**Kick-off: hand-guided pneumatic handling manipulator**

The machining line needs an arm that carries the weight of its round parts while one operator guides them from pallet to machine. Two people lift them today. Our own automation team will build two a year, for this line only.

**Parts.** Up to 50 kg, held by a rim 110 mm in diameter and 12 mm thick. The centre of mass lies up to 200 mm below the rim. Parts arrive rim up and go into the chuck lying, so the tool must tilt them by 90 degrees. Rims lie between 0.3 and 1.6 m above the floor.

**Working area.** 2.8 m radius at every height, plus 2 m of travel along the line. The aisle stays clear, so the arm hangs from an overhead runway on its own frame. Four foundation pads exist, at 5,780 x 3,280 mm centres. The runway runs parallel to the short side, 1,730 mm from one pair of pads. Nothing may stand higher than 4.8 m.

**Handling.** No more than 50 N by hand to raise or lower a balanced load, at 0.4 m/s. The handle must be within reach at 0.5 to 1.8 m for every part height, and withstand a 300 N push. Parked, the arm holds against 50 N at the handle.

**Supply and safety.** Dry air at 0.7 to 0.8 MPa, 1,000 Nl/min; no electricity at the station. Two shifts, coolant mist. EN 14238 applies: a failed supply, burst hose or wrong button must not drop the part or the arm.

**Installation.** The machine, without its runway, must go up on our 1 t hoist.

**Cost.** EUR 40,000 each, runway included.

**Means.** Our works cuts, bends, welds, turns, mills, grinds and paints. Suppliers cover castings, forgings, extrusions, mouldings and standard automation parts.

**Design reasoning**

**What 50 kg becomes at the end of a long arm**

The tilt rules out a rope balancer. With the part lying, its centre is about 0.48 m from any sensible tilt axis, so 50 kg x 9.81 x 0.48 m gives 235 N m that a rope can't hold. I need a rigid arm.

I choose a parallelogram of two 1,380 mm arms, because it keeps the elbow and swivel axes vertical at every height, and the load then has no wish to roll away. From the slew axis come 1,380 mm of arm, 180 mm to the elbow and 1,930 mm of forearm: 3,490 mm when level. At the bottom of the lift, 42 degrees down, 1,380 x cos 42° + 2,110 still leaves 3,136 mm. The top is 35 degrees up, so the lift is 1,715 mm.

My mass estimate for fork, forearm, drop tube, tool and handle is 228 kg. With the part, 278 kg x 9.81 x 1.38 m is 3.8 kN m, and the arms bring it to about 4.2 kN m. A counterweight on a 0.5 m tail would weigh some 850 kg and leave the 1 t hoist only 150 kg for everything else. An air cylinder weighs about 30 kg.

It hangs upright behind the post and pushes down on a 225 mm tail. A 160 bore gives 14.1 kN x 0.225 m = 3.2 kN m at 0.7 MPa, too little. A 200 bore gives 4.9 kN m. The tail drops 9 degrees below the arm's line, so the cylinder's lever follows the cosine of the load within about 1.2 %. One pressure therefore balances the whole lift, with an error near 36 N at the tool. Two regulators set 0.50 MPa empty and 0.60 MPa loaded.

**A trolley that wants to tip**

At full reach the arm puts about 8.2 kN m on the slew axis. The machine and part weigh 8.8 kN on wheels 690 mm apart, which rights only 3.0 kN m. So four rollers under the bottom flanges hold the trolley down, and four more guide it on the webs. Wheel and counter roller have only the flange between them, so the 0.3 mm play doesn't depend on the rail's depth. All eight are eccentric for setting.

Each rail is two 50 x 200 x 12 channels, back to back. With 15 kN at mid-span over 3.28 m it sees 12.3 kN m, or 38 MPa, and sags 1.6 mm. The frame's posts stand on the given pads. Its beams are bolted down on bracketed knees, and shims level the rails.

The slew spindle runs in two opposed taper rollers 288 mm apart, which take 8.2 / 0.288 = 28 kN each. Air comes down through its 40 mm bore from a rotary union, so slewing is endless. The housing has a 236 mm head that rests on its flange: if a weld cracks, it still can't fall out.

**Arms, elbow and drop tube**

The hoses run inside the lower arm and the forearm, through slots 44 mm wide, and these slots are the weak sections. The 100 x 80 x 8 lower arm carries 2.73 kN x 1.025 m at its inner slot, about 75 MPa with the thrust. The 90 x 90 x 6 forearm, with 2.9 kN m at its slot, comes to about 80 MPa. S355 yields at more than four times that, which leaves room for the twist when the forearm swings sideways. Stiffness sets the sizes.

All arm pivots have sealed roller bearings, for the coolant mist. A shoulder on each pin and a cap on its tip locate them, so the width of a welded fork doesn't matter. The elbow has taper rollers and a slit nut. It swings 300 degrees between 200 J rubber buffers; some 180 kg at 1 m/s brings 90 J.

**Tilting and not dropping**

The tilt lever is 150 mm long and keeps an arm of 94 mm at full tilt, just where the load is worst: about 260 N m with the gripper. A 63 bore gives 205 N m at 0.7 MPa and 293 N m at 1 MPa. An 80 bore would do it on line pressure, but the brakes need an intensifier anyway, so I keep the slimmer cylinder.

The gripper is a bought three-jaw unit with 12 mm a jaw. If its tube fails, a check valve and a 1,500 N spring keep it shut. By friction alone, at 0.15, that spring would hold 225 N of the part's 490 N. So each finger has a groove 14 mm high and 4 mm deep in which the rim hangs. The loaded pressure comes on only when a sensor finds the jaws stopped on a rim, and they open only once the cylinder's pressure shows the part set down.

The lift cylinder has an air fuse in each port and a lock valve on its cap. A 6 litre receiver sets the brakes if the supply fails.

**Four brakes from one cylinder**

Slew, elbow, swivel and travel each have the same 63 bore compact cylinder. At 1 MPa it presses with 3,000 N, and at 0.4 friction drags with 1,200 N: 235 N m on the slew disc at 196 mm radius. Caliper brakes would hold more. One cheap cylinder and shoe four times over suits the cost aim, and the parking load is small.

The handle hangs on a profile rail with 708 mm of travel, carried by a rodless cylinder and locked by a rubber pad. Its hoses hang in loops long enough for all of it.

**Making two**

At two a year no casting pattern pays. The frames are laser- or plasma-cut plate and sawn sections, welded and then bored or faced, so weld distortion ends up in the machining allowance. The stand is S235; the load-bearing frames of rails, trolley and arm are S355. Pivot pins are 42CrMo4, spindles are turned from bar, and the valve cabinet and control boxes are folded DC01. Cylinders, valves, bearings and guides come from catalogues.

Assembly runs from the top down. The beams and rails are levelled, then the trolley rolls in from the open rear end, and stops and hangers are bolted on. Slew unit, post, arms, fork, forearm, swivel, tool and handle follow. Jack screws and shims plumb the slew axis. For service the travel brake unbolts whole from inboard, and the swivel's buffers change without opening its bearings.

**Check against the brief**

- Payload 50 kg: met on the lift, 4.9 kN m against 4.2. The grip on a lying part is to be tested: its weight puts 490 N x 0.2 m = 98 N m on the fingers' grooves.
- Tilt of 90 degrees: to be tested at full load. The geometry allows it, but with 293 N m against about 260, little torque is left for friction. That can take a tenth, so the cylinder must be the 80 bore after all, mounted higher and further out to clear the outrigger: 5,027 N x 0.094 m = 473 N m at 1 MPa.
- Rim height 0.3 to 1.6 m: met with the part hanging, 0.20 to 1.91 m; a lying part's rim gets no lower than 0.48 m. At 1.6 m the elbow clears the cross beams by about 170 mm.
- Radius 2.8 m: met at the outer edge, 3.14 m at the worst height. Folded, the arm comes no closer to the slew axis than 0.97 m when level and 1.07 m at the bottom of the lift, so for parts nearer than that the trolley must be moved. The frame's posts and knees stand within that radius, and the operator must steer round them.
- Travel 2 m: met, 2.32 m.
- Height 4.8 m: met, 4.28 m at the posts.
- Hand force 50 N: to be tested. The lever error is 36 N, and seal friction comes on top. There is one loaded pressure, so its regulator must be reset when the parts' mass changes: 10 kg off balance is already 98 N. It sits in the cabinet 3 m up, so it must move to the drop tube, with a gauge, within the operator's reach. It must not turn down as far as the empty pressure, at which the jaws can open.
- Speed 0.4 m/s: to be tested; it asks about 860 Nl/min.
- Handle at 0.5 to 1.8 m: met, 0.61 m at the lowest lift and 1.62 m at the highest. The handle must be raised before the arm goes right down, or the slide meets the floor. There it could crush a foot, or carry the part's weight so that the jaws open too soon. Left low, the handle's loop would reach 0.32 m below the floor, so a stop must end its downward travel 0.32 + 0.12 = 0.44 m sooner, which leaves room for a foot. The handle then comes down to 1.75 m for a rim at 1.6 m, and to 2.06 m at the very top of the lift.
- 300 N push: met. With the handle at its lowest, bending and twist make about 21 MPa in the outrigger and 16 MPa in the drop tube, and the handle's aluminium profile bends with about 26 MPa.
- Parking against 50 N: to be tested. I calculate 235 / 4.14 m = 57 N with the handle pointing outward. A harder push makes the arm slip. Coolant on the discs can halve the friction, so slew and elbow each need a second cylinder and shoe.
- EN 14238 and failed air: to be tested. The brakes need air to hold, so they depend on tight check valves.
- Hoist 1 t: met, 846 kg; the deck has four M24 threads for eye bolts. With runway and frame the whole is 2.9 t.
- EUR 40,000: not costed. Stock sections, the shared brake and catalogue air parts serve it.

I haven't yet put these four changes into the model below, and I won't release it without them.

design.py (build123d, millimetres) builds the pieces and their assembly, and ends with product, the parts list, where each made piece names the folder of its shop programs. Its other words: bodies: what moves as one, the first standing still; joins: how the copies of a body hold; joints: a tree, each at 0 in the pose drawn; stops: copies that meet at the end of a range; loops: pins that close a linkage; couples: gears, screws, belts and cables; cables: drawn only; order: each copy with the way it comes from, and how far; show: about six seconds of the product at work; stands: false if it is held, hung or bolted down; mounted: what a wall, door or bench holds; along: threaded on before the wire is fixed; yearly: how many are made in a year; spec: the ratings, loads, sizes and flows of such a product; turn: leaves its place by turning; drives: what moves each axis; tools: tool points with their payload. Part 1 of 5:

FILE: design.py
"""Pneumatic handling manipulator: a hand-guided parallelogram balancer on an overhead trolley, with a tilting three-jaw gripper."""
from functools import cache
from math import atan2, cos, degrees, dist, radians, sin, sqrt, tan

from build123d import *


SLEW, LIFT, ELBOW, TOOL_HEADING = -97, -8, -42, 18
LIFT_LOW, LIFT_HIGH = -42, 35  # 1,715 mm of lift
ELBOW_SWING, SWIVEL_SWING, TILT_SWING = 300, 270, 90
ARM_L, ARM_PITCH, FORK_X, FOREARM_L = 1380, 250, 180, 1930

# ---- Fits ----
PRESS = 0.02  # k6 shaft in a bearing, dowel in its hole; twice that round a bush
CUP_PRESS = 0.06  # P7 seat round a tapered roller bearing's cup
RING_PRESS = 0.03  # N7 seat round the outer ring of a wheel or pivot bearing
SLIP = 0.04  # g6 pin in an H7 hole
WELD_GAP = 0.2  # on the diameter, where a tube is welded into a plate
DOWEL_SLOT = 2  # the second dowel of a pair stands in a slot, this much longer than wide, that points at the first
EDGE_BREAK = 0.3  # on cut edges within a hand's reach, where the piece is too large for the tumbler
UNIT_GAP = 0.05  # between the fixed and the moving part of a bought unit
PITCH = {4: 0.7, 5: 0.8, 6: 1, 8: 1.25, 10: 1.5, 12: 1.75, 16: 2, 24: 3}
CLEAR = {4: 4.5, 5: 5.5, 6: 6.6, 8: 9, 10: 11, 12: 13.5, 16: 18, 24: 26}
SEAT = {6: 11, 8: 15}  # counterbores for cap screws
SUNK = 2.24  # ISO 10642 head, in screw diameters
CLINCH = {4: (5.4, 7.9), 5: (6.4, 8.7)}  # self-clinching nuts: hole, body

# ---- Bearings ----
# Bearings and seals (bore, outside, width) and lock nuts (thread, outside, height, pitch)
SLEW_LOW, SLEW_TOP, SLEW_SEAL, SLEW_NUT = (100, 150, 32), (90, 140, 32), (120, 150, 12), (90, 125, 32, 2)
ELBOW_TOP, ELBOW_LOW, ELBOW_SEAL = (65, 100, 23), (60, 95, 23), (80, 100, 10)
SWIVEL_LOW, SWIVEL_TOP, SWIVEL_SEAL, SWIVEL_NUT = (55, 90, 23), (50, 80, 20), (70, 90, 10), (50, 75, 25, 1.5)
WHEEL_BEARING, PIVOT_BEARING, EYE_BEARING = (35, 72, 27), (30, 55, 34), (35, 62, 36)
SNAP_RING_OUT = 5  # a pivot bearing stands this far out of its boss
# The shoulders behind the lower and the upper cup have the bearing tables' diameters: they clear the cage, and a puller's claws get behind the cup
SLEW_SHOULDERS, ELBOW_SHOULDERS, SWIVEL_SHOULDERS, SHOULDER_DEPTH = (138, 130), (87, 92), (82, 74), 10
GREASE_RING_T = 0.5

# ---- Stand: the works' frame that the runway lies on ----
STAND_X, STAND_Y, STAND_H, STAND_BOX = (-4050, 1730), (-710, 2570), 4280, (200, 200, 8)
STAND_BASE, STAND_RIB = (400, 400, 20), (70, 90, 10)
STAND_HOLES, STAND_HOLES_Z = 140, (2650, 2745, 2840)
SLEEVE_T, SLEEVE_H, SLEEVE_Z, SLEEVE_HOLES = 10, 390, 3055, (50, 170, 225, 345)
SLEEVE_W = STAND_BOX[0] + 2 * SLEEVE_T
BEAM, BEAM_Z = (75, 200, 8), 3412
BEAM_GAP, BEAM_END_T, BEAM_GAUGE = 50, 8, 42  # from a channel's end to the sleeve; from its back to its bolts
KNEE, KNEE_STRUT, KNEE_SEAT, KNEE_BOLTS = (400, 225, 8), (400, 120, 8), (480, 150, 12), (100, 445)

# ---- Runway ----
RAIL_H, RAIL_W, RAIL_T, RAIL_L = 200, 100, 12, 3440
RAIL_X, RAIL_Y, RAIL_Z = 430, 930, 3635  # the running faces of the bottom flanges are left unpainted
RAIL_WEB = RAIL_X - RAIL_T
RAIL_FOOT, RAIL_TOP, RAIL_END_T, RAIL_BOLTS = (340, 200, 20), (245, 240, 12), 10, 260
SHIM_T = 3  # packs of leaves level the rails and plumb the slew axis; each is drawn as one leaf
RAIL_STOP, RAIL_STOP_Z, RAIL_STOP_BOLTS = (60, 40, 70), 3650, 40  # bolted, so that the trolley rolls on and off at the open rear end
BUFFER_D, BUFFER_L, BUFFER_STUD = 50, 40, 10

# ---- Trolley ----
DECK, DECK_Z, DECK_EYES = (710, 600, 30), 3620, (480, 280)  # four M24 holes take the eye bolts by which the machine is hoisted
SIDE_L, SIDE_T, SIDE_Z0, SIDE_Z1, SIDE_TOE = 808, 20, 3545, 3732, (100, 45)
WHEEL_D, WHEEL_W, WHEEL_X, WHEEL_Y, WHEEL_LIP, WHEEL_BORE = 115, 38, 377, 345, 3, 60
WHEEL_RELIEF = 11  # the chamfer on the web's side clears a rolled section's R12 root
WHEEL_Z = RAIL_Z - RAIL_H / 2 + RAIL_T + WHEEL_D / 2
AXLE_PILOT, AXLE_COLLAR, AXLE_FLATS, AXLE_THREAD_L = 25, 45, 41, 36
AXLE_COLLAR_L = WHEEL_X + WHEEL_LIP - DECK[0] / 2 - SIDE_T
CLIP_IN, CLIP_OUT = (75, 2.5, 2.65), (33, 1.5, 1.6)  # DIN 472 and DIN 471: groove diameter, clip, groove width
# Eight eccentric rollers, each set by 1 either way: four guide on the webs, and four under the bottom flanges keep the trolley from tipping
# Wheel and counter roller have only the flange between them, so the rail's depth doesn't matter; the play is set where the flange is thickest
ROLLER_D, ROLLER_W, ROLLER_STUD, ROLLER_STUD_L, ROLLER_ECCENTRIC = 52, 24, 20, 40.5, (24, 18)
ROLLER_Y, SIDE_PLAY, COUNTER_Y, COUNTER_PLAY = 434, 1.5, 265, 0.3
ROLLER_X = RAIL_WEB - ROLLER_D / 2 - SIDE_PLAY
COUNTER_Z = RAIL_Z - RAIL_H / 2 - ROLLER_D / 2 - COUNTER_PLAY
HANGER, HANGER_Z1, HANGER_POCKET = (90, 135, 2 * SIDE_T), 3610, 46  # bolted, so that the trolley rolls on and off over the rails' feet
HANGER_BOLTS, HANGER_BOLTS_Z = (56, 32), 3577
ROLLER_LUG, LUG_END = (76, 106, 20), 480  # it laps the side plate's end, and meets the buffer
TRAVEL_BRAKE_Z, TRAVEL_GUIDE_W, TRAVEL_GUIDE_HOLES = 3689, 130, (106, 48)  # the whole brake unbolts from inboard
TIE_D, TIE_Y, TIE_Z = 25, 480, 3567
HOOD_W, HOOD_FRONT, HOOD_BACK, HOOD_H, HOOD_FOOT, HOOD_T = 260, -262, 175, 162, 32, 3
INLET_Y = -215
PANEL_HOLE = 22.3  # IEC 60947 hole for 22 mm panel valves
TRAVEL = [RAIL_Y + side * (RAIL_L / 2 - RAIL_STOP[1] - BUFFER_L - LUG_END) for side in (-1, 1)]

# ---- Slew ----
HOUSING_D, HOUSING_BORE, HOUSING_Z0, HOUSING_Z1 = 210, 130, 3362, 3700
SLEW_FLANGE, SLEW_FLANGE_R, SLEW_BOLTS = (320, 320, 30), 45, 250  # four M24 x 100 bolt sets
HOUSING_HEAD_D, HOUSING_WELD = 236, 14  # the head rests on the flange, with a fillet weld of that leg (throat 10) all round, above and below
FLANGE_LAND_D, FLANGE_FACED = HOUSING_HEAD_D + 2 * HOUSING_WELD + 4, 2  # outside the land the flange is faced, square to the bearings' seats
SLEW_SPOT, SLEW_JACK = (50, SHIM_T - FLANGE_FACED), (138, 75)  # the deck's spot faces for the shims, and a jack screw beside each bolt
SLEW_DISC_D, SLEW_DISC_T, SLEW_DISC_PCD = 440, 12, 180
SPIGOT_D, SPIGOT_L, SPIGOT_PLAY = 200, 25, 0.3
POST_FLANGE_D, POST_FLANGE_T, POST_PCD, POST_BOLTS = 280, 32, 250, 8
GREASE_Z = {"slew": 3450, "elbow": 2225}
AIR_BORE, SPINDLE_STUB = 40, (110, 10)  # the stub that is welded into the flange: diameter, and how far it stands out
UNION_PCD, UNION_H, UNION_PORTS, UNION_GAP, UNION_ARM, UNION_BUSH = 64, 18, (59, 30), 5, 50, 20
SLEW_LOW_Z, SLEW_TOP_Z = HOUSING_Z0 + 16, HOUSING_Z1 - 2 - SLEW_TOP[2]
SLEW_END_Z = SLEW_TOP_Z + SLEW_TOP[2] + SLEW_NUT[2] + 5

# ---- Head ----
POST_D, POST_WALL, POST_Z0, POST_Z1 = 210, 15, 2640, 3284
POST_PORT_D, POST_PORTS = 25, [(0, 3203), (225, 2690)]  # degrees from the cabinet's side, height
POST_FOOT = (230, 280, 25)
FORK_GAP = 154
UPRIGHT_W, UPRIGHT_T, UPRIGHT_Z0 = 200, 25, 2038
CROSS_PLATE = (180, 218, 25)
PIVOT_Z = 2190
LUG_T, LUG_GAP, LUG_R, LUG_DROP = 15, 46, 45, 160
BAR, BAR_HOLES, BAR_PITCH = (220, 50, 10), 180, 260
CABINET, CABINET_T, CABINET_LIP, CABINET_Z = (400, 260, 220), 3, 25, 2980  # high, wide, deep
CABINET_TOP_HOLES = [(0, 165, 20), (70, 150, 20)]  # across, depth, diameter
CABINET_FLOOR_HOLES = [(-12, 110, 20), (80, 50, 25), (42, 50, 25), (-58, 60, 32), (40, 168, 42)]
VALVE_AT, VALVE_HOLES = [(-66, 55), (66, 55), (-58, -60), (58, -60), (0, 55)], 64
DUMP_AT = (-65, -45)  # from the lower arm's pivot; its lever hangs down to 2 m above the floor
FILTER_DEPTH, FILTER_Z, FILTER_FOOT, FILTER_HOLES = 105, 3058, 38, 76
TANK_D, TANK_L, TANK_Y, TANK_Z = 140, 480, 238, 2940

# ---- Brakes: four alike ----
BRAKE_BORE, BRAKE_ROD, BRAKE_W, BRAKE_L, BRAKE_HOLES, BRAKE_NOSE = 63, 16, 76, 74, 56.5, 8  # ISO 21287, 25 stroke, M10 in the rod
SHOE_D, SHOE_SHANK, SHOE_L, SHOE_STUD, PUCK_T, BRAKE_GAP = 40, 24, 52, 15, 6, 2
SHOE_GUIDE = (34, 34, 8)  # takes the drag off the piston rod: diameter, length, flange
BRAKE_REACH = BRAKE_L + BRAKE_NOSE + SHOE_L + PUCK_T + BRAKE_GAP  # from the cylinder's back to the disc
SLEW_BRAKE_R, ELBOW_BRAKE_R, SHELF_T = 196, 143, 12
SHELF_Z = HOUSING_Z0 - SLEW_DISC_T - BRAKE_REACH - SHELF_T
SHELF_END, APRON = SLEW_BRAKE_R + BRAKE_W / 2 + 4, (BRAKE_W, 270, 6)

# ---- Parallelogram and lift cylinder ----
ARM_BOX, ARM_SETBACK = (100, 80, 8), 45
BOSS_D, BOSS_L = 80, 139  # with its bearings it stands 2.5 clear of each plate of a welded fork
BEARING_SPAN = BOSS_L + 2 * SNAP_RING_OUT
EAR_L, EAR_H, EAR_T = 180, 56, 12
TAIL_L, TAIL_T, TAIL_R, TAIL_LAP = 225, 15, 58, 260
TAIL_DROP = 9  # the cylinder's lever then follows the load's within 1.3%, so one pressure balances the whole lift
HOSE_SLOT, ARM_SLOTS = (150, 44, 22), (430, 1130)  # long, wide, corner radius
PIN_HEAD_D, PIN_HEAD_T, KEEPER_PCD = 68, 6, 54  # two screws hold a pin's head to its plate
PIN_SHOULDER, PIN_CAP, PIN_PLAY = 40, (30, 22), 0.2  # a shoulder and a cap (long, deep) locate an arm's bearings, whatever the fork's width
EYE_D, EYE_W, EYE_R = EYE_BEARING[0], 43, 42  # ISO 15552 eyes for a 200 bore: spherical at the rear, on rollers at the rod
RAM_BORE, RAM_ROD, RAM_CAP, RAM_STROKE, RAM_SHUT = 200, 40, 220, 280, 890  # the cushioned ends of its stroke are the lift's stops
RAM_BODY, RAM_PORT, FUSE_L = 180 + RAM_STROKE, (26.4, 87.5), 40  # G3/4: diameter, and distance from the rear eye
RAM_TOP = (-340, 3190)
SMALL_PORT, SMALL_WAY, SENSE_X = (9.7, 0.907, 8), 3, -60  # G1/8: diameter, pitch, depth; its passage; the release valve's place on the rear cap

# ---- Elbow ----
CHEEK_T, CHEEK_FRONT, CHEEK_TOP, CHEEK_KNEE, CHEEK_R = 15, 100, 2298, 2095, 46
CHEEK_JIG_HOLES = [(70, 60), (70, 190)]
RIB_T, RIB_BACK, RIB_REAR, RIB_Z = 15, 30, 150, (2170, 2283)
BARREL_D, BARREL_BORE, BARREL_Z0, BARREL_Z1 = 150, 80, 2142, 2316
ELBOW_DISC_D, ELBOW_DISC_T, ELBOW_DISC_PCD = 330, 10, 126
ELBOW_NUT_H, ELBOW_NUT_GAP, ELBOW_NUT_PITCH, SLIT, CLAMP_R = 32, 8, 2, 3, 50
ELBOW_NUT_L = ELBOW_NUT_H + ELBOW_NUT_GAP + 2 - GREASE_RING_T
RELIEF_R, SPANNER_D, SPANNER_R = 38, 10, 55
ELBOW_STUB_D, ROOT_VENT, DISC_DOWEL = 70, (100, 12), (10, 24)
ELBOW_TOP_Z, ELBOW_LOW_Z = BARREL_Z1 - 13 - ELBOW_TOP[2], BARREL_Z0 + 2
# The forearm's side meets a 200 J buffer on each cheek's horn, 400 from the axis: loaded, it brings 91 J at 1 m/s
ELBOW_BUFFER, ELBOW_BUFFER_Z, BUFFER_WEDGE = (63, 50), 2392, (60, 70, 22)  # the wedge: long, high, thick in the middle
HORN, HORN_ROOT = (80, 90), (75, 120)  # its head; how far behind the pivots its upper edge starts, and how far above the lower pivot its lower edge

# ---- Forearm ----
FOREARM_BOX, FOREARM_Z, FOREARM_X0, FOREARM_X1, FOREARM_SLOT_X = (90, 90, 6), 2399, 60, 1870, 350
ROOT_BACK, ROOT_FRONT, ROOT_T = -150, 250, 10
ROOT_H = FOREARM_BOX[1] + 2 * ROOT_T
CRANK_T, CRANK_LAP, CRANK_BACK, CRANK_FRONT, CRANK_DROP, CRANK_SKIN = 10, 220, -52, 57, 70, 5
CRANK_Z, NOSE_SLOT = 2262, (88, 46, 14)

# ---- Swivel ----
SWIVEL_D, SWIVEL_PCD, SWIVEL_FLANGE_T, CRANK_FLANGE_T = 200, 174, 17, 15
SWIVEL_BARREL_D, SWIVEL_BORE, SWIVEL_HOLLOW, SWIVEL_Z0 = 130, 70, 25, 2108
COLLAR_D, COLLAR_ROOT, COLLAR_W, COLLAR_GAP, COLLAR_Z = 166, 148, 11, 10, 2168
SWIVEL_Z1 = CRANK_Z - CRANK_FLANGE_T
SWIVEL_LOW_Z, SWIVEL_TOP_Z = SWIVEL_Z0 + 12, 2198
# A lug on the housing meets two buffers on the spindle's flange: 4 MPa under 300 N at the handle, and a fifth of their length at 1 m/s
STOP_R, STOP_Z, STOP_LUG, SWIVEL_BUFFER, SWIVEL_STUD = 85, 2134, (25, 22, 37), (30, 30), 8
STOP_ANGLE, STOP_BLOCK_R, STOP_BLOCK_H, STOP_PINS, STOP_PIN_DEPTH = 90, (68, 108), 45, 28, 13  # the block stands behind the drop tube, on one of the flange's bolts
DROP_Z1, DROP_PLATE_T, SPINDLE_FLANGE_T, SWIVEL_PILOT = 2074, 15, 16, 50
DROP_TAB_BACK, BRAKE_POST, BRAKE_RIB = 170, (84, 125, SHELF_T), (80, 38, 8)
JUNCTION_AT, JUNCTION_HOLES = (-192, 115), 60

# ---- Drop tube, tilt and gripper ----
DROP_BOX, TILT_Z, BLOCK_UP, BLOCK_DOWN = (70, 70, 6), 1212, 40, 35
TILT_PIN_D, BUSH = 20, (23, 20, 30, 1.5)  # flanged bush: outside, length, flange, its thickness
TILT_SHIM = 0.9  # peeled to suit the welded frame
TILT_T, TILT_GAP, TILT_R, TILT_DROP = 15, 75, 44, 83
LEVER_L, LEVER_ANGLE, LEVER_R = 150, 144, 36
TILT_WASHER = (42, 8)
TILT_CYL_Y, TILT_TOP, KNUCKLE_D, KNUCKLE_W = -70, (-122, 1764), 16, 16
SHOULDER_L = 50
KNUCKLE_COLLAR, KNUCKLE_FLATS, KNUCKLE_THREAD_L = (32, 9), 27, 21  # the nut draws the pin's collar hard against the crank
KNUCKLE_CLIP, KNUCKLE_CLIP_Z = (15.2, 1, 1.1), 44  # DIN 471: groove diameter, clip, groove width; from the crank's inner face
TILT_BORE, TILT_CAP, TILT_ROD = 63, 75, 20  # ISO 15552
TILT_LUG, LUG_SPACER, LUG_GUSSET_T = (142, 42, 20), (26, 42), 8
HOSE_TAB, HOSE_TAB_Z = (84, 32, 6), 1732
TEE_Z, TEE_HOLES = 1550, 64
TOOL_PLATE, TOOL_BOLTS, TOOL_JACKS = (168, 168, 15), 136, 66
GRIPPER_D, GRIPPER_H, GRIPPER_PCD, DOWEL_D = 140, 92, 120, 8
GRIPPER_PIN_ANGLE, GRIPPER_PIN_DEPTH = 235, 10  # the line of the gripper's two dowels, and their holes in its body
JAW_ANGLES, JAW_STROKE, JAW_W, JAW_OUT, JAW_SCREWS = (270, 30, 150), 12, 18, 4, (44, 62)
JAW_GROOVE = (JAW_W + 0.1, 2)
WEDGE_R, WEDGE_Z = 17, -70
JAW_PLATE_W, JAW_PLATE_T, JAW_PLATE_R = 55, 20, (30, 118)
FINGER_R, FINGER_BASE, FINGER_POST, FINGER_SCREWS = 64, (56, 55, 15), (22, 32, 95), (40, 36)
FINGER_HOLES = (44, 70, 96)
RIM_GROOVE, RIM_Z = (14, 4), 57  # the workpiece's rim hangs in it, so the grip doesn't rest on friction
RIM_STOP = (11, 14)  # a nose on each finger, on which the rim lands level with the groove: how far it stands out, and its width there
GRIP_BORE, GRIP_ROOM = 100, (-8, -36)
GRIP_PORTS_Z, SENSOR_Z, SENSOR_ANGLE = (-12, -36), -30, 66  # the closing port and the opening port
GRIP_SIDE_HOLES = (-18, -68)

# ---- Outrigger and handle slide ----
OUTRIGGER_BOX, OUTRIGGER_Z, OUTRIGGER_END = (50, 50, 6), 1400, -369
PAD, OUTRIGGER_FLANGE_T, PAD_HOLES = (60, 124, 12), 10, (38, 92)
GUSSET, CARRIAGE_PLATE, CARRIAGE_SEAT = (68, 66, 8), (74, 262, 12), (63, 2)  # the seat is milled after welding
CARRIAGE, CARRIAGE_PITCH, CARRIAGE_HOLES = (48, 104, 40), 150, (35, 50)  # 25 mm profile guide, long block
GUIDE_W, GUIDE_H, GUIDE_PITCH, GUIDE_SCREWS = 23, 22, 60, 16
GUIDE_SEAT = 9
PROFILE_W, PROFILE_L, PROFILE_Z0 = 40, 990, 1042
T_SLOT = [(20, 4.1), (15.7, 4.1), (15.7, 10), (13.5, 10), (7.5, 4.3)]  # half of an 8 mm T-slot
SLIDE_END, SLIDE_BUFFER = (106, 114, 8), (20, 10)
BALANCER_Y, BALANCER_D, BALANCER_SLIDER = 71, 27, (36, 70)  # a rodless cylinder behind the profile carries the handle
STRIP, STRIP_Z, STRIP_HOLES, TICK = (24, 870, 5), 1536, 760, (2.5, 1, 10)  # tick: width, depth, pitch
LOCK_PLATE, LOCK_W, LOCK_L, LOCK_HOLES, LOCK_PAD, LOCK_LIFT = (106, 86, 10), 62, 42, 48, (25, 14), 5
MANIFOLD_X, MANIFOLD, MANIFOLD_HOLES = -296, (68, 76, 50), 90
HANDLE_Z, HANDLE_X, HANDLE_BLOCK, BLOCK_HOLES = 1128, -650, (40, 152, 45), 112
HANDLE_ARM_BOX, HANDLE_POST_BOX, COPE = (30, 40, 3), (30, 30, 3), 6
LOOP_D, LOOP_WALL, LOOP_R, LOOP_H, LOOP_W = 32, 3, 55, 428, 430
BOX, BOX_T, BOX_LIP, BOX_FACE_X, BUTTON_PITCH = (110, 284, 56), 2, 20, -656, 74
BOX_HOLES = [(0, 32, 32)]
GROMMET_WALL = 2.5


# ---- Places worked out from the sizes ----
def polar(r, angle):
    return r * cos(radians(angle)), r * sin(radians(angle))


def ram_eye(lift):
    """Where the lift rod is pinned to the tail, in the head's x and z."""
    x, z = polar(-TAIL_L, lift + TAIL_DROP)
    return x, PIVOT_Z + z


def tilt_eye(tilt):
    """Where the tilt rod is pinned to the crank, in the tool's x and z."""
    x, z = polar(LEVER_L, LEVER_ANGLE + tilt)
    return x, TILT_Z + z


def hung(top, eye):
    """A cylinder's frame: its rear pin at the origin and along y, its rod toward -z."""
    return Pos(top[0], 0, top[1]) * Rot(0, degrees(atan2(top[0] - eye[0], top[1] - eye[1])), 0)


FORK_DX, FORK_DZ = polar(ARM_L, LIFT)
TAIL_X, TAIL_Z = polar(-TAIL_L, TAIL_DROP)
FORK_Z = round(PIVOT_Z + FORK_DZ)
RAM_LEAN = degrees(atan2(RAM_TOP[0] - ram_eye(LIFT)[0], RAM_TOP[1] - ram_eye(LIFT)[1]))
RAM_L, TILT_L = dist(RAM_TOP, ram_eye(LIFT)), dist(TILT_TOP, tilt_eye(0))
TILT_STROKE = dist(TILT_TOP, tilt_eye(TILT_SWING)) - TILT_L
STAND_SPAN = [b - a - SLEEVE_W for a, b in (STAND_X, STAND_Y)]
DECK_TOP = DECK_Z + DECK[2]
SIDE_X = DECK[0] / 2
UPRIGHT_Z1 = POST_Z0 - POST_FOOT[2]
BAR_Y = POST_D / 2 + BAR[2]
ELBOW_DISC_Z = BARREL_Z1 + ELBOW_DISC_T
ROOT_Z = FOREARM_Z - ROOT_H / 2
SPINDLE_Z = DROP_Z1 + DROP_PLATE_T
BRAKE_POST_X = -COLLAR_D / 2 - BRAKE_REACH
PAD_X = -DROP_BOX[0] / 2 - PAD[2]
CARRIAGE_X = OUTRIGGER_END - CARRIAGE_PLATE[2] + CARRIAGE_SEAT[1]
PROFILE_X = CARRIAGE_X - CARRIAGE[2] - PROFILE_W / 2
BLOCK_X = PROFILE_X - PROFILE_W / 2 - HANDLE_BLOCK[2]
SLIDE_ENDS = (PROFILE_Z0, PROFILE_Z0 + PROFILE_L)
SLIDE_TRAVEL = [OUTRIGGER_Z + side * (CARRIAGE_PLATE[1] / 2 + SLIDE_BUFFER[1]) - end for side, end in zip((1, -1), SLIDE_ENDS[::-1])]
SLIDE_BUFFER_X = OUTRIGGER_END - CARRIAGE_PLATE[2] / 2 - PROFILE_X + 2
SWIVEL_MID = SLEW + ELBOW + 180 - TOOL_HEADING  # the handle then points straight out along the forearm

# The links' frames: x runs outward along the link, z is the height above the floor, except in the arms, cylinders, tilt and gripper, which have origins of their own.
HEAD = Rot(0, 0, SLEW)
LOWER = HEAD * Pos(0, 0, PIVOT_Z) * Rot(0, -LIFT, 0)
UPPER = Pos(0, 0, ARM_PITCH) * LOWER
RAM = HEAD * hung(RAM_TOP, ram_eye(LIFT))
FORK = HEAD * Pos(FORK_DX + FORK_X, 0, PIVOT_Z + FORK_DZ - FORK_Z)
FOREARM = FORK * Rot(0, 0, ELBOW)
TIP = FOREARM * Pos(FOREARM_L, 0, 0)
TOOL = TIP * Rot(0, 0, TOOL_HEADING - SLEW - ELBOW)
TILT = TOOL * Pos(0, 0, TILT_Z)
TILTER = TOOL * Pos(0, TILT_CYL_Y, 0) * hung(TILT_TOP, tilt_eye(0))
GRIPPER = TILT * Pos(0, 0, -TILT_DROP - 2 * TOOL_PLATE[2])
JAWS = [GRIPPER * Rot(0, 0, angle) for angle in JAW_ANGLES]
SLIDE = TOOL * Pos(PROFILE_X, 0, 0)

# Turns that lay a piece's z along another way; a plate's y stays upright.
DOWN, TO_LEFT, TO_RIGHT = Rot(180, 0, 0), Rot(90, 0, 0) * Rot(0, -90, 0), Rot(90, 0, 0) * Rot(0, 90, 0)
TO_FRONT, TO_BACK = Rot(90, 0, 0), Rot(90, 0, 0) * Rot(0, 180, 0)
BRAKES = [  # each from the cylinder's back, z toward the disc
    HEAD * Pos(SLEW_BRAKE_R, 0, SHELF_Z + SHELF_T),
    FOREARM * Pos(0, -ELBOW_BRAKE_R, ELBOW_DISC_Z + BRAKE_REACH) * DOWN,
    TOOL * Pos(BRAKE_POST_X, 0, COLLAR_Z) * TO_RIGHT,
    Pos(SIDE_X - SHOE_GUIDE[2] - BRAKE_L, 0, TRAVEL_BRAKE_Z) * TO_RIGHT,
]
BRAKE_GAPS = [BRAKE_GAP] * 3 + [RAIL_WEB - BRAKES[3].position.X - BRAKE_REACH + BRAKE_GAP]
CASE = HEAD * Pos(0, -BAR_Y, CABINET_Z) * TO_FRONT
BOXES = [TOOL * Pos(BOX_FACE_X, side * (HANDLE_POST_BOX[0] + BOX[0]) / 2, HANDLE_Z) * TO_RIGHT for side in (-1, 1)]
LOCK = SLIDE * Pos(0, -CARRIAGE_PLATE[0] / 2 - LOCK_PLATE[2], OUTRIGGER_Z) * TO_BACK
LOCK_REACH = CARRIAGE_PLATE[0] / 2 + LOCK_PLATE[2] - PROFILE_W / 2 - STRIP[2] + 0.3  # the rubber pad is pressed in 0.3
AXLES = [Rot(0, 0, turn) * Pos(SIDE_X + SIDE_T, y, WHEEL_Z) * TO_RIGHT for turn in (0, 180) for y in (-WHEEL_Y, WHEEL_Y)]
SIDE_ROLLERS = [Rot(0, 0, turn) * Pos(ROLLER_X, y, RAIL_STOP_Z + ROLLER_LUG[2] / 2) for turn in (0, 180) for y in (-ROLLER_Y, ROLLER_Y)]
HANGERS = [Rot(0, 0, turn) * Pos(SIDE_X + SIDE_T, y, COUNTER_Z) * TO_RIGHT for turn in (0, 180) for y in (-COUNTER_Y, COUNTER_Y)]
ROLLERS = SIDE_ROLLERS + HANGERS
RAIL_ENDS = [Pos(side * RAIL_X, RAIL_Y, RAIL_Z) * Rot(0, 0, turn) * Pos(0, -RAIL_L / 2, 0) for side in (-1, 1) for turn in (0, 180)]
RAIL_STOPS = [
    Pos(0, RAIL_Y, RAIL_STOP_Z) * Rot(0, 0, turn) * flip * Pos(RAIL_WEB - RAIL_STOP[0] / 2, (RAIL_STOP[1] - RAIL_L) / 2) for turn in (0, 180) for flip in (Pos(), DOWN)]
PORTS = [Rot(0, 0, turn) * Pos(0, -POST_D / 2, z) * TO_FRONT for turn, z in POST_PORTS]
PIVOTS = [arm * Pos(x, 0, 0) * TO_FRONT for arm in (LOWER, UPPER) for x in (0, ARM_L)]
EYES = [RAM * TO_FRONT, LOWER * Pos(TAIL_X, 0, TAIL_Z) * TO_FRONT]
HEAD_SPAN, FORK_SPAN = FORK_GAP + 2 * UPRIGHT_T, FORK_GAP + 2 * CHEEK_T
LUG_SPAN, TAIL_SPAN = LUG_GAP + 2 * LUG_T, ARM_BOX[0] + 2 * TAIL_T
WEDGE_ANGLE, STOP_LEAN = 180 - ELBOW_SWING / 2, 180 - SWIVEL_SWING / 2  # each buffer stands square to the face that it meets
WEDGE_X = -(FOREARM_BOX[0] / 2 + ELBOW_BUFFER[1] + (FORK_SPAN / 2 + BUFFER_WEDGE[2]) * cos(radians(WEDGE_ANGLE))) / sin(radians(WEDGE_ANGLE))
PINS = [  # under each pin's head, square to the plate that it is screwed to
    at * Pos(0, 0, span / 2) * Rot(0, 0, turn)
    for at, span, turn in zip(PIVOTS + EYES, [HEAD_SPAN, FORK_SPAN] * 2 + [LUG_SPAN, TAIL_SPAN], [-LIFT] * 4 + [RAM_LEAN, 0])]

ON, UNDER = (Align.CENTER, Align.CENTER, Align.MIN), (Align.CENTER, Align.CENTER, Align.MAX)


# ---- Patterns and sketches that many pieces share ----
def ring(pcd, count, start=0):
    return [Pos(*polar(pcd / 2, start + k * 360 / count)) for k in range(count)]


def corners(dx, dy):
    return [Pos(x, y) for x in (-dx / 2, dx / 2) for y in (-dy / 2, dy / 2)]


def pair(dx=0, dy=0):
    return [Pos(-dx / 2, -dy / 2), Pos(dx / 2, dy / 2)]


def outline(points, plane=Plane.XY):
    """A closed outline through (x, y) or (x, y, corner radius)."""
    if sum(a[0] * b[1] - a[1] * b[0] for a, b in zip(points, points[1:] + points[:1])) < 0:
        points = points[::-1]
    with BuildSketch(plane) as sketch:
        Polygon(*[p[:2] for p in points], align=None)
        for x, y, r in (p for p in points if len(p) == 3):
            fillet(sketch.vertices().sort_by_distance((x, y, 0))[0], r)
    return sketch.sketch


def half_section(points):
    """The half section of a round piece, through (diameter, z) or (diameter, z, chamfer)."""
    path = []
    for k, (d, z, *cut) in enumerate(points):
        here = Vector(d / 2, z)
        beside = [Vector(p[0] / 2, p[1]) for p in (points[k - 1], points[(k + 1) % len(points)])]
        path += [here + (p - here).normalized() * cut[0] for p in beside] if cut else [here]
    return outline([(p.X, p.Y) for p in path], Plane.XZ)


def folded(path, t):
    """The section of sheet folded with an inner radius t. It lies to the left of the path."""
    ways = [(Vector(b) - Vector(a)).normalized() for a, b in zip(path, path[1:])]
    near, far = [], []
    for k, p in enumerate(path):
        a, b = ways[max(k - 1, 0)], ways[min(k, len(ways) - 1)]
        q = Vector(p) + Vector(-a.Y - b.Y, a.X + b.X) * (t / (1 + a.dot(b)))
        radii = [(), ()] if k in (0, len(ways)) else [(2 * t,), (t,)] if a.cross(b).Z > 0 else [(t,), (2 * t,)]
        near.append((*p, *radii[0]))
        far.append((q.X, q.Y, *radii[1]))
    return outline(near + far[::-1], Plane.XZ)


def box_section(size, plane):
    """A hollow section: across, high, wall. Its corners have an outer radius of 1.5 walls."""
    w, h, wall = size
    with BuildSketch(plane) as sketch:
        RectangleRounded(w, h, 1.5 * wall)
        RectangleRounded(w - 2 * wall, h - 2 * wall, 0.5 * wall, mode=Mode.SUBTRACT)
    return sketch.sketch


def blank(size, r=0):
    """A rectangle about the origin, with corners of radius r."""
    with BuildSketch() as sketch:
        RectangleRounded(*size[:2], r) if r else Rectangle(*size[:2])
    return sketch.sketch


def window(long, wide, r):
    """A slot about the origin, with corners of radius r."""
    with BuildSketch() as sketch:
        SlotOverall(long, wide) if 2 * r == wide else RectangleRounded(long, wide, r)
    return sketch.sketch


def sink(d, depth):
    """A blind hole, down from the current places."""
    Cylinder(d / 2, depth, align=UNDER, mode=Mode.SUBTRACT)


def tap(d, depth, drilled=None):
    """A blind metric thread, down from the current places; the tap drill goes three pitches further."""
    sink(d, depth)
    sink(round(d - PITCH[d], 1), drilled or depth + 3 * PITCH[d])


def countersink(d):
    CounterSinkHole(CLEAR[d] / 2, SUNK * d / 2, counter_sink_angle=90)


def pin_hole(d, t, *places):
    """Bores in a plate of thickness t, each with a lead-in and the two threads for its pin's keeper screws."""
    with Locations([Pos(x, y, t) for x, y in places]):
        CounterSinkHole(d / 2, d / 2 + 1, counter_sink_angle=90)
        with Locations(pair(KEEPER_PCD)):
            tap(6, 13) if t > 20 else sink(6, t)


def cup_seat(bearing, shoulder, bore, mouth, floor):
    """Part of a housing's half section: from the mouth of a cup's seat, over its shoulder, to the housing's bore."""
    seat, behind = bearing[1] - CUP_PRESS, floor + (SHOULDER_DEPTH if floor > mouth else -SHOULDER_DEPTH)
    return [(seat, mouth, 1), (seat, floor), (shoulder, floor)] + [(shoulder, behind), (bore, behind)] * (shoulder > bore)


# ---- Stand ----
@cache
def make_stand_post():
    with BuildPart() as post:
        extrude(box_section(STAND_BOX, Plane.XY), STAND_H - STAND_BASE[2])
        with Locations([Pos(0, 0, z) * turn * Pos(0, 0, STAND_BOX[0] / 2) for z in STAND_HOLES_Z for turn in (TO_LEFT, TO_RIGHT)]):
            sink(CLEAR[16], STAND_BOX[2])
        with Locations([Pos(0, -STAND_BOX[1] / 2, z) * TO_FRONT * at for z in STAND_HOLES_Z[::2] for at in pair(STAND_HOLES)]):
            sink(CLEAR[16], STAND_BOX[2])
    return post.part


@cache
def make_stand_base():
    with BuildPart() as base:
        extrude(blank(STAND_BASE), STAND_BASE[2])
        with Locations(corners(STAND_BASE[0] - 80, STAND_BASE[1] - 80)):
            Hole(CLEAR[24] / 2)  # for floor anchors
    return base.part


@cache
def make_stand_rib():
    with BuildPart() as rib:
        extrude(outline([(0, 0), (STAND_RIB[0], 0), (STAND_RIB[0], 15), (15, STAND_RIB[1]), (0, STAND_RIB[1])]), STAND_RIB[2])
    return rib.part


@cache
def make_sleeve_plate():
    """Four of them, each over the next one's edge, make the sleeve round a post."""
    left, right = -STAND_BOX[0] / 2, SLEEVE_W / 2
    with BuildPart() as plate:
        extrude(outline([(left, 0), (right, 0), (right, SLEEVE_H), (left, SLEEVE_H)]), SLEEVE_T)
        with Locations([Pos(0, y) * at for y in SLEEVE_HOLES for at in pair(70)]):
            Hole(CLEAR[16] / 2)
    return plate.part


def channel(size):
    """A channel's section: flange, height, wall. Its back lies on x = 0."""
    w, h, wall = size
    return outline([(0, -h / 2), (w, -h / 2), (w, wall - h / 2), (wall, wall - h / 2), (wall, h / 2 - wall), (w, h / 2 - wall), (w, h / 2), (0, h / 2)], Plane.XZ)


def beam_channel(span, rails=()):
    """Half of a beam between sleeves that stand span apart, with holes for the knees' bolts and for those of the rails."""
    with BuildPart() as beam:
        extrude(channel(BEAM), span / 2 - BEAM_GAP, both=True)
        knees = [Pos(BEAM_GAUGE, side * (span / 2 - x), -BEAM[1] / 2) * DOWN for side in (-1, 1) for x in KNEE_BOLTS]
        with Locations(knees):
            sink(CLEAR[12], BEAM[2])
        for y in rails:
            with Locations([Pos(BEAM_GAUGE, y, BEAM[1] / 2) * at for at in pair(0, RAIL_BOLTS)]):
                sink(CLEAR[16], BEAM[2])
    return beam.part


@cache
def make_cross_beam():
    return beam_channel(STAND_SPAN[0], [sum(STAND_X) / 2 + side * RAIL_X for side in (-1, 1)])


@cache
def make_cross_beam_face():
    return beam_channel(STAND_SPAN[0])


@cache
def make_side_beam():
    return beam_channel(STAND_SPAN[1])


@cache
def make_beam_end():
    with BuildPart() as end:
        extrude(blank((2 * BEAM[0], BEAM[1])), BEAM_END_T)
    return end.part


KNEE_SCREWS = [Pos(x, 0) * at for x in KNEE_BOLTS for at in pair(0, 2 * BEAM_GAUGE)]


@cache
def make_knee_seat():
    """From the sleeve; a beam's end is bolted down on it."""
    with BuildPart() as seat:
        extrude(Pos(KNEE_SEAT[0] / 2, 0) * blank(KNEE_SEAT), KNEE_SEAT[2])
        with Locations(KNEE_SCREWS):
            Hole(12 / 2)
    return seat.part


@cache
def make_knee_plate():
    """From the corner between sleeve and seat."""
    long, high = KNEE[:2]
    with BuildPart() as plate:
        extrude(outline([(0, 0), (long, 0), (long, -12), (12, -high), (0, -high)]), KNEE[2])
        Hole(70)
        with Locations([(65 + 60 * k, -150 + 45 * k) for k in range(3)]):
            Hole(17)
    return plate.part


@cache
def make_knee_strut():
    with BuildPart() as strut:
        extrude(blank(KNEE_STRUT), KNEE_STRUT[2])
        with GridLocations(120, 56, 3, 2):
            Hole(13)
    return strut.part


# ---- Runway ----
@cache
def make_rail():
    """Half of a rail."""
    with BuildPart() as rail:
        extrude(channel((RAIL_W / 2, RAIL_H, RAIL_T)), RAIL_L / 2, both=True)
        with Locations([Pos(0, 0, RAIL_STOP_Z - RAIL_Z) * end * TO_LEFT * at for end in pair(0, RAIL_L - RAIL_STOP[1]) for at in pair(0, RAIL_STOP_BOLTS)]):
            sink(CLEAR[12], RAIL_T)
    return rail.part


@cache
def make_rail_foot():
    with BuildPart() as foot:
        extrude(blank(RAIL_FOOT), RAIL_FOOT[2])
        with Locations([Pos(0, BEAM_GAUGE) * at for at in pair(RAIL_BOLTS)]):
            Hole(CLEAR[16] / 2)
    return foot.part


@cache
def make_rail_shim():
    """Its slots are open, so that it goes in round the slackened bolts."""
    with BuildPart() as shim:
        extrude(blank((RAIL_FOOT[0], 2 * BEAM[0])), SHIM_T)
        with BuildSketch():
            with Locations([Pos(0, BEAM[0]) * at for at in pair(RAIL_BOLTS)]):
                SlotCenterToCenter(2 * (BEAM[0] - BEAM_GAUGE), CLEAR[16], rotation=90)
        extrude(amount=SHIM_T, mode=Mode.SUBTRACT)
    return shim.part


@cache
def make_rail_top():
    with BuildPart() as top:
        extrude(blank(RAIL_TOP), RAIL_TOP[2])
    return top.part


@cache
def make_rail_end():
    with BuildPart() as end:
        extrude(blank((RAIL_W, RAIL_H)), RAIL_END_T)
    return end.part


RAIL_STOP_HOLES = [Pos(RAIL_STOP[0] / 2, 0) * TO_RIGHT * at for at in pair(0, RAIL_STOP_BOLTS)]
BUFFER_SEAT = Pos(0, RAIL_STOP[1] / 2) * TO_BACK


@cache
def make_rail_stop():
    with BuildPart() as block:
        Box(*RAIL_STOP)
        with Locations(RAIL_STOP_HOLES):
            tap(12, 25)
        with Locations(BUFFER_SEAT):
            tap(10, BUFFER_STUD + 4)
    return block.part


# ---- Trolley ----
HOOD_PATH = [(HOOD_FRONT - HOOD_FOOT, 0), (HOOD_FRONT, 0), (HOOD_FRONT, HOOD_H), (HOOD_BACK, HOOD_H), (HOOD_BACK, 0), (HOOD_BACK + HOOD_FOOT, 0)]
HOOD_SCREWS = [(x, y) for x in (-100, 100) for y in (HOOD_FRONT - HOOD_FOOT + 11, HOOD_BACK + HOOD_FOOT - 11)]
HANGER_HOLES = [Pos(0, HANGER_BOLTS_Z - COUNTER_Z) * at for at in corners(*HANGER_BOLTS)]


@cache
def make_deck():
    with BuildPart() as deck:
        extrude(blank(DECK), DECK[2])
        Hole(FLANGE_LAND_D / 2 + 2)
        with Locations([at * DOWN for at in corners(SLEW_BOLTS, SLEW_BOLTS)]):
            CounterBoreHole(CLEAR[24] / 2, SLEW_SPOT[0] / 2, SLEW_SPOT[1])
        with Locations(corners(*DECK_EYES)):
            Hole(24 / 2)
        with Locations([(x, y, DECK[2]) for x, y in HOOD_SCREWS]):
            tap(6, 14)
    return deck.part


@cache
def make_trolley_side():
    """From the middle between its axles. Either side takes the travel brake."""
    end, toe, top, low = SIDE_L / 2, SIDE_L / 2 + SIDE_TOE[0], SIDE_Z1 - WHEEL_Z, SIDE_Z0 - WHEEL_Z
    half = [(toe, low, 10), (toe, low + SIDE_TOE[1], 10), (end, low + SIDE_TOE[1], 10), (end, top, 15)]
    with BuildPart() as side:
        extrude(outline(half + [(-x, y, r) for x, y, r in half[::-1]]), SIDE_T)
        with Locations(pair(2 * WHEEL_Y)):
            Hole(AXLE_PILOT / 2)
        with Locations([Pos(0, COUNTER_Z - WHEEL_Z) * hanger * at for hanger in pair(2 * COUNTER_Y) for at in HANGER_HOLES]):
            Hole(12 / 2)
        with Locations((0, TRAVEL_BRAKE_Z - WHEEL_Z)):
            Hole(SHOE_D / 2 + 1)
            with Locations(corners(BRAKE_HOLES, BRAKE_HOLES)):
                Hole(SEAT[8] / 2)  # room for the heads of the guide's screws
            with Locations(corners(*TRAVEL_GUIDE_HOLES)):
                Hole(8 / 2)
    return side.part


@cache
def make_roller_hanger():
    """From the counter roller's seat. It laps the side plate's inner face, and its nut lies in a pocket."""
    (w, h, t), top = HANGER, HANGER_Z1 - COUNTER_Z
    with BuildPart() as hanger:
        with Locations((0, top - h / 2)):
            Box(w, h, t, align=UNDER)
        with Locations((0, SIDE_Z0 - 1 - COUNTER_Z)):
            Box(w, h, SIDE_T, align=(Align.CENTER, Align.MIN, Align.MAX), mode=Mode.SUBTRACT)
        with Locations(Pos(0, 0, -t) * DOWN):
            CounterBoreHole(ROLLER_ECCENTRIC[0] / 2, HANGER_POCKET / 2, t - ROLLER_LUG[2])
        with Locations(HANGER_HOLES):
            Hole(CLEAR[12] / 2)
    return hanger.part


@cache
def make_roller_lug():
    """From the roller's axis."""
    face, root, end = SIDE_X - ROLLER_X, SIDE_L / 2 - ROLLER_Y, LUG_END - ROLLER_Y
    inner, heel = face - SIDE_T, end - ROLLER_LUG[1]
    outer = inner + ROLLER_LUG[0]
    with BuildPart() as lug:
        extrude(outline([(inner, heel), (face, heel), (face, root), (outer, root, 10), (outer, end, 6), (inner, end, 10)]), ROLLER_LUG[2])
        Hole(ROLLER_ECCENTRIC[0] / 2)
    return lug.part


@cache
def make_tie_rod():
    with BuildPart() as rod:
        Cylinder(TIE_D / 2, DECK[0])
    return rod.part


@cache
def make_axle():
    seat, groove = WHEEL_BEARING[0] + PRESS, AXLE_COLLAR_L + WHEEL_BEARING[2]
    pilot, tail, nose = AXLE_PILOT - SLIP, -SIDE_T - AXLE_THREAD_L + 4, groove + CLIP_OUT[2] + 4
    with BuildPart() as axle:
        revolve(half_section([
            (0, tail), (24, tail, 2), (24, 6 - SIDE_T), (pilot, 7 - SIDE_T), (pilot, 0), (AXLE_COLLAR, 0, 1), (AXLE_COLLAR, AXLE_COLLAR_L, 1),
            (seat, AXLE_COLLAR_L), (seat, groove), (CLIP_OUT[0], groove), (CLIP_OUT[0], groove + CLIP_OUT[2]), (seat, groove + CLIP_OUT[2]),
            (seat, nose, 1), (0, nose)]), Axis.Z)
        with Locations(pair(AXLE_FLATS + 10)):
            Box(10, AXLE_COLLAR, AXLE_COLLAR_L, align=ON, mode=Mode.SUBTRACT)  # spanner flats
    return axle.part


@cache
def make_wheel():
    seat, groove = WHEEL_BEARING[1] - RING_PRESS, WHEEL_LIP + WHEEL_BEARING[2]
    with BuildPart() as wheel:
        revolve(half_section([
            (WHEEL_BORE, 0), (WHEEL_D, 0, 3), (WHEEL_D, WHEEL_W, WHEEL_RELIEF), (seat, WHEEL_W, 1), (seat, groove + CLIP_IN[2]), (CLIP_IN[0], groove + CLIP_IN[2]),
            (CLIP_IN[0], groove), (seat, groove), (seat, WHEEL_LIP), (WHEEL_BORE, WHEEL_LIP)]), Axis.Z)
    return wheel.part


@cache
def make_hood():
    """Covers the rotary union and keeps its housing from turning. Its x runs along the rails."""
    with BuildPart() as hood:
        extrude(folded(HOOD_PATH, HOOD_T), HOOD_W / 2, both=True)
        with Locations((INLET_Y, 0)):
            Hole(PANEL_HOLE / 2)
        with Locations((UNION_ARM, 0)):
            Hole(UNION_BUSH / 2)  # the union's torque pin floats in a rubber bush
        with Locations([(y, x) for x, y in HOOD_SCREWS]):
            Hole(CLEAR[6] / 2)
    return hood.part


# ---- Slew ----
@cache
def make_slew_housing():
    h, low, top = HOUSING_Z1 - HOUSING_Z0, SLEW_LOW_Z + SLEW_LOW[2] - HOUSING_Z0, SLEW_TOP_Z - HOUSING_Z0
    seats = cup_seat(SLEW_TOP, SLEW_SHOULDERS[1], HOUSING_BORE, h, top) + cup_seat(SLEW_LOW, SLEW_SHOULDERS[0], HOUSING_BORE, 0, low)[::-1]
    with BuildPart() as housing:
        revolve(half_section([(HOUSING_D, 0, 1), (HOUSING_D, DECK_Z - HOUSING_Z0), (HOUSING_HEAD_D, DECK_Z - HOUSING_Z0), (HOUSING_HEAD_D, h, 2), *seats]), Axis.Z)
        with Locations([at * DOWN for at in ring(SLEW_DISC_PCD, 6)]):
            tap(8, 18)
        with Locations(Pos(0, HOUSING_D / 2, GREASE_Z["slew"] - HOUSING_Z0) * TO_BACK):
            tap(8, 10, 45)  # grease way
    return housing.part


SLEW_JACKS = [Rot(0, 0, 90 * k) * Pos(*SLEW_JACK) for k in range(4)]


@cache
def make_slew_flange():
    with BuildPart() as flange:
        extrude(blank(SLEW_FLANGE, SLEW_FLANGE_R), SLEW_FLANGE[2] - FLANGE_FACED)
        Cylinder(FLANGE_LAND_D / 2, SLEW_FLANGE[2], align=ON)
        Hole((HOUSING_D + WELD_GAP) / 2)
        with Locations(corners(SLEW_BOLTS, SLEW_BOLTS)):
            Hole(CLEAR[24] / 2)
        with Locations(SLEW_JACKS):
            Hole(16 / 2)
    return flange.part


@cache
def make_slew_shim():
    """A horseshoe, open toward the slew axis, that goes in round the slackened bolt."""
    d, slot = SLEW_SPOT[0] - 2, WASHER[24][0]
    with BuildPart() as shim:
        with BuildSketch():
            Circle(d / 2)
            with Locations((-d / 2, 0)):
                SlotCenterToCenter(d, slot, mode=Mode.SUBTRACT)
        extrude(amount=SHIM_T)
    return shim.part


@cache
def make_slew_disc():
    with BuildPart() as disc:
        Cylinder(SLEW_DISC_D / 2, SLEW_DISC_T, align=ON)
        Hole(SLEW_SEAL[0] / 2 + 3)
        with Locations(ring(SLEW_DISC_PCD, 6)):
            Hole(CLEAR[8] / 2)
    return disc.part

@cache
def make_slew_spindle():
    """From the face that the post is bolted to."""
    low, top, end = SLEW_LOW_Z - POST_Z1, SLEW_TOP_Z - POST_Z1, SLEW_END_Z - POST_Z1
    (stub, out), d1, d2, thread = SPINDLE_STUB, SLEW_LOW[0] + PRESS, SLEW_TOP[0] + PRESS, top + SLEW_TOP[2] - 6
    with BuildPart() as spindle:
        revolve(half_section([
            (AIR_BORE, -SPIGOT_L - out), (stub, -SPIGOT_L - out, 1), (stub, POST_FLANGE_T),
            (SLEW_SEAL[0], POST_FLANGE_T), (SLEW_SEAL[0], low, 1), (d1, low), (d1, low + 40), (d1 - 4, low + 46), (d1 - 4, top - 10), (d2, top - 4),
            (d2, thread - 1), (SLEW_NUT[0], thread), (SLEW_NUT[0], end, 2), (AIR_BORE, end)]), Axis.Z)
        with Locations([Pos(0, 0, end) * at for at in ring(UNION_PCD, 3)]):
            tap(6, 14)
    return spindle.part


@cache
def make_spindle_flange():
    """Welded to the slew spindle on both sides; its spigot centres the post."""
    bore, spigot = SPINDLE_STUB[0] + WELD_GAP, SPIGOT_D - SPIGOT_PLAY
    with BuildPart() as flange:
        revolve(half_section([
            (bore, -SPIGOT_L), (spigot, -SPIGOT_L, 2), (spigot, 0), (POST_FLANGE_D, 0, 1), (POST_FLANGE_D, POST_FLANGE_T, 2), (bore, POST_FLANGE_T)]), Axis.Z)
        with Locations(ring(POST_PCD, POST_BOLTS, 180 / POST_BOLTS)):
            Hole(12 / 2)
    return flange.part


# ---- Head ----
@cache
def make_post():
    h, bore = POST_Z1 - POST_Z0, POST_D - 2 * POST_WALL
    with BuildPart() as post:
        revolve(half_section([(bore, 0), (POST_D, 0), (POST_D, h), (SPIGOT_D, h, 1), (SPIGOT_D, h - SPIGOT_L - 2), (bore, h - SPIGOT_L - 2)]), Axis.Z)
        with Locations([Pos(0, 0, -POST_Z0) * at for at in PORTS]):
            sink(POST_PORT_D, POST_WALL + 5)
    return post.part


@cache
def make_post_flange():
    with BuildPart() as flange:
        revolve(half_section([(POST_D + WELD_GAP, 0), (POST_FLANGE_D, 0, 2), (POST_FLANGE_D, POST_FLANGE_T, 1), (POST_D + WELD_GAP, POST_FLANGE_T)]), Axis.Z)
        with Locations(ring(POST_PCD, POST_BOLTS, 180 / POST_BOLTS)):
            Hole(CLEAR[12] / 2)
    return flange.part


@cache
def make_post_foot():
    with BuildPart() as foot:
        extrude(blank(POST_FOOT, 15), POST_FOOT[2])
        Hole(20)  # drain
    return foot.part


@cache
def make_upright():
    """From the lower arm's pivot."""
    w, low, top = UPRIGHT_W / 2, UPRIGHT_Z0 - PIVOT_Z, UPRIGHT_Z1 - PIVOT_Z
    with BuildPart() as upright:
        extrude(outline([(15 - w, low), (w - 15, low), (w, 0), (w, top), (-w, top), (-w, 0)]), UPRIGHT_T)
        pin_hole(PIN_SHOULDER, UPRIGHT_T, (0, 0), (0, ARM_PITCH))
        with Locations([Pos(*DUMP_AT) * at * DOWN for at in pair(0, VALVE_HOLES)]):
            tap(5, 10)  # for the dump valve
    return upright.part


@cache
def make_cross_plate():
    with BuildPart() as plate:
        extrude(blank(CROSS_PLATE), CROSS_PLATE[2])
    return plate.part


@cache
def make_cylinder_lug():
    root = -sqrt((POST_D / 2) ** 2 - (LUG_GAP / 2) ** 2) - RAM_TOP[0]
    with BuildPart() as lug:
        extrude(outline([(-LUG_R, -LUG_R + 5, 38), (20, -LUG_R + 5), (135, -22, 25), (root - 20, -LUG_DROP), (root, -LUG_DROP), (root, LUG_R), (-LUG_R, LUG_R, 38)]), LUG_T)
        pin_hole(EYE_D, LUG_T, (0, 0))
    return lug.part


@cache
def make_mount_bar():
    with BuildPart() as bar:
        extrude(blank(BAR), BAR[2])
        with Locations(pair(BAR_HOLES)):
            Hole(8 / 2)
    return bar.part


@cache
def make_brake_shelf():
    """From the post's axis."""
    with BuildPart() as shelf:
        w = BRAKE_W / 2
        extrude(outline([(0, -w), (SHELF_END, -w), (SHELF_END, w), (0, w)]), SHELF_T)
        Hole(POST_D / 2)
        with Locations([Pos(SLEW_BRAKE_R, 0) * at for at in corners(BRAKE_HOLES, BRAKE_HOLES)]):
            Hole(CLEAR[8] / 2)
    return shelf.part


@cache
def make_brake_gusset():
    """The web between post, shelf and apron."""
    long, high = SHELF_END - POST_D / 2, APRON[1] - 2 * SHELF_T
    with BuildPart() as gusset:
        extrude(outline([(0, 0), (long, 0), (long, -high), (0, -high)]), SHELF_T)
    return gusset.part


@cache
def make_brake_apron():
    with BuildPart() as apron:
        extrude(blank(APRON), APRON[2])
    return apron.part


@cache
def make_brake_shoe():
    shank = SHOE_SHANK - 1.5 * SLIP
    with BuildPart() as shoe:
        revolve(half_section([
            (0, -SHOE_STUD), (10, -SHOE_STUD, 1), (10, 0), (shank, 0, 1), (shank, SHOE_L - 10), (SHOE_D, SHOE_L - 6), (SHOE_D, SHOE_L, 0.5), (0, SHOE_L)]), Axis.Z)
        with Locations(Pos(0, 0, SHOE_L - 17) * TO_FRONT):
            Hole(6 / 2)  # for a tommy bar
    return shoe.part


def shoe_guide(wide, fixing_holes=()):
    """From the cylinder's front face."""
    d, length, flange = SHOE_GUIDE
    with BuildPart() as guide:
        extrude(blank((wide, BRAKE_W), 7), flange)
        Cylinder(d / 2, length, align=ON)
        with Locations((0, 0, length)):
            CounterSinkHole(SHOE_SHANK / 2, SHOE_SHANK / 2 + 0.5, counter_sink_angle=90)
        with Locations([*corners(BRAKE_HOLES, BRAKE_HOLES), *fixing_holes]):
            Hole(CLEAR[8] / 2)
    return guide.part


@cache
def make_brake_guide():
    return shoe_guide(BRAKE_W)


@cache
def make_travel_guide():
    return shoe_guide(TRAVEL_GUIDE_W, corners(*TRAVEL_GUIDE_HOLES))


def case_path(size, lip):
    w, depth = size[0] / 2, size[2]
    return [(lip - w, depth), (-w, depth), (-w, 0), (w, 0), (w, depth), (w - lip, depth)]


def lid_screws(size, lip):
    return corners(size[0] - 2 * lip + 16, size[1] - 2 * lip)


def case_end(size, t, holes):
    """The plate that closes an end of a folded case."""
    with BuildPart() as end:
        with BuildSketch():
            RectangleRounded(size[0], size[2], 2 * t, align=(Align.CENTER, Align.MIN))
        extrude(amount=t)
        for x, y, d in holes:
            with Locations((x, y)):
                Hole(d / 2)
    return end.part


def case_lid(size, t, lip, screw):
    with BuildPart() as lid:
        extrude(blank(size, 2 * t), t)
        with Locations(lid_screws(size, lip)):
            Hole(CLEAR[screw] / 2)
    return lid.part


CABINET_PORTS = [
    (Pos(side * CABINET[0] / 2, -across, depth) * Rot(0, side * 90, 0), d) for side, holes in ((1, CABINET_TOP_HOLES), (-1, CABINET_FLOOR_HOLES)) for across, depth, d in holes]


@cache
def make_cabinet():
    """Floor, back and top. Its back lies on z = 0, its opening looks along z, and x is upward."""
    with BuildPart() as cabinet:
        extrude(folded(case_path(CABINET, CABINET_LIP), CABINET_T), CABINET[1] / 2 - CABINET_T, both=True)
        with Locations([Pos(0, 0, CABINET[2]) * at for at in lid_screws(CABINET, CABINET_LIP)]):
            sink(CLINCH[5][0], CABINET_T)
        with Locations([Pos(0, 0, CABINET_T) * at for at in corners(BAR_PITCH, BAR_HOLES)]):
            sink(CLEAR[8], CABINET_T)
        with Locations([Pos(up, -across, CABINET_T) * at for across, up in VALVE_AT for at in pair(VALVE_HOLES)]):
            sink(CLINCH[5][0], CABINET_T)
        for at, d in CABINET_PORTS:
            with Locations(at):
                sink(d, CABINET_T)
    return cabinet.part


@cache
def make_cabinet_side():
    return case_end(CABINET, CABINET_T, [])


@cache
def make_filter_side():
    return case_end(CABINET, CABINET_T, [(FILTER_Z + FILTER_FOOT - CABINET_Z, FILTER_DEPTH + side * FILTER_HOLES / 2, CLINCH[5][0]) for side in (-1, 1)])


@cache
def make_cabinet_door():
    return case_lid(CABINET, CABINET_T, CABINET_LIP, 5)


# ---- Parallelogram ----
@cache
def make_upper_arm():
    """From its pivot in the head."""
    with BuildPart() as arm:
        extrude(box_section(ARM_BOX, Plane.YZ.offset(ARM_SETBACK)), ARM_L - 2 * ARM_SETBACK)
    return arm.part


@cache
def make_lower_arm():
    with BuildPart() as arm:
        extrude(box_section(ARM_BOX, Plane.YZ.offset(ARM_SETBACK)), ARM_L - 2 * ARM_SETBACK)
        with BuildSketch(Plane.XY.offset(-ARM_BOX[1] / 2)):
            with Locations([(x, 0) for x in ARM_SLOTS]):
                SlotOverall(*HOSE_SLOT[:2])  # the hose bundle runs inside
        extrude(amount=ARM_BOX[2], mode=Mode.SUBTRACT)
    return arm.part


@cache
def make_arm_ear():
    with BuildPart() as ear:
        extrude(outline([(0, -EAR_H / 2), (EAR_L, -EAR_H / 2, 20), (EAR_L, EAR_H / 2, 20), (0, EAR_H / 2)]), EAR_T)
        Hole(BOSS_D / 2)
    return ear.part


@cache
def make_tail_plate():
    back, end = TAIL_X - EYE_R, EAR_H / 2
    with BuildPart() as tail:
        extrude(outline([(back, TAIL_Z - 35, 32), (0, -TAIL_R, 200), (TAIL_LAP, -end, 15), (TAIL_LAP, end, 15), (0, TAIL_R + 6, 150), (back, TAIL_Z + 35, 32)]), TAIL_T)
        Hole((BOSS_D + WELD_GAP) / 2)
        pin_hole(EYE_D, TAIL_T, (TAIL_X, TAIL_Z))
    return tail.part


@cache
def make_boss():
    with BuildPart() as boss:
        end, seat = BOSS_L / 2, PIVOT_BEARING[1] - RING_PRESS
        revolve(half_section([(seat, -end, 0.5), (BOSS_D, -end, 1), (BOSS_D, end, 1), (seat, end, 0.5)]), Axis.Z)
    return boss.part


def headed_pin(shank, tapped):
    """A pin whose head stands on z = 0; shank is its half section from the tip to the head."""
    with BuildPart() as pin:
        revolve(half_section([(0, shank[0][1]), *shank, (PIN_HEAD_D, 0), (PIN_HEAD_D, PIN_HEAD_T, 1), (0, PIN_HEAD_T)]), Axis.Z)
        with Locations(pair(KEEPER_PCD)):
            Hole(CLEAR[6] / 2)
        if tapped:
            with Locations(Pos(0, 0, shank[0][1]) * DOWN):
                tap(10, 24)
    return pin.part


def arm_pin(span):
    """Through a fork that measures span outside. Its shoulder meets one bearing, and the cap that is screwed on its tip the other."""
    d, wide, shoulder = PIVOT_BEARING[0] - SLIP, PIN_SHOULDER - SLIP, (BEARING_SPAN + PIN_PLAY - span) / 2
    return headed_pin([(d, shoulder - BEARING_SPAN - PIN_PLAY - PIN_CAP[1], 2), (d, shoulder), (wide, shoulder, 0.5), (wide, 0)], True)


def eye_pin(span):
    return headed_pin([(EYE_D - SLIP, -span - 4, 2), (EYE_D - SLIP, 0)], False)
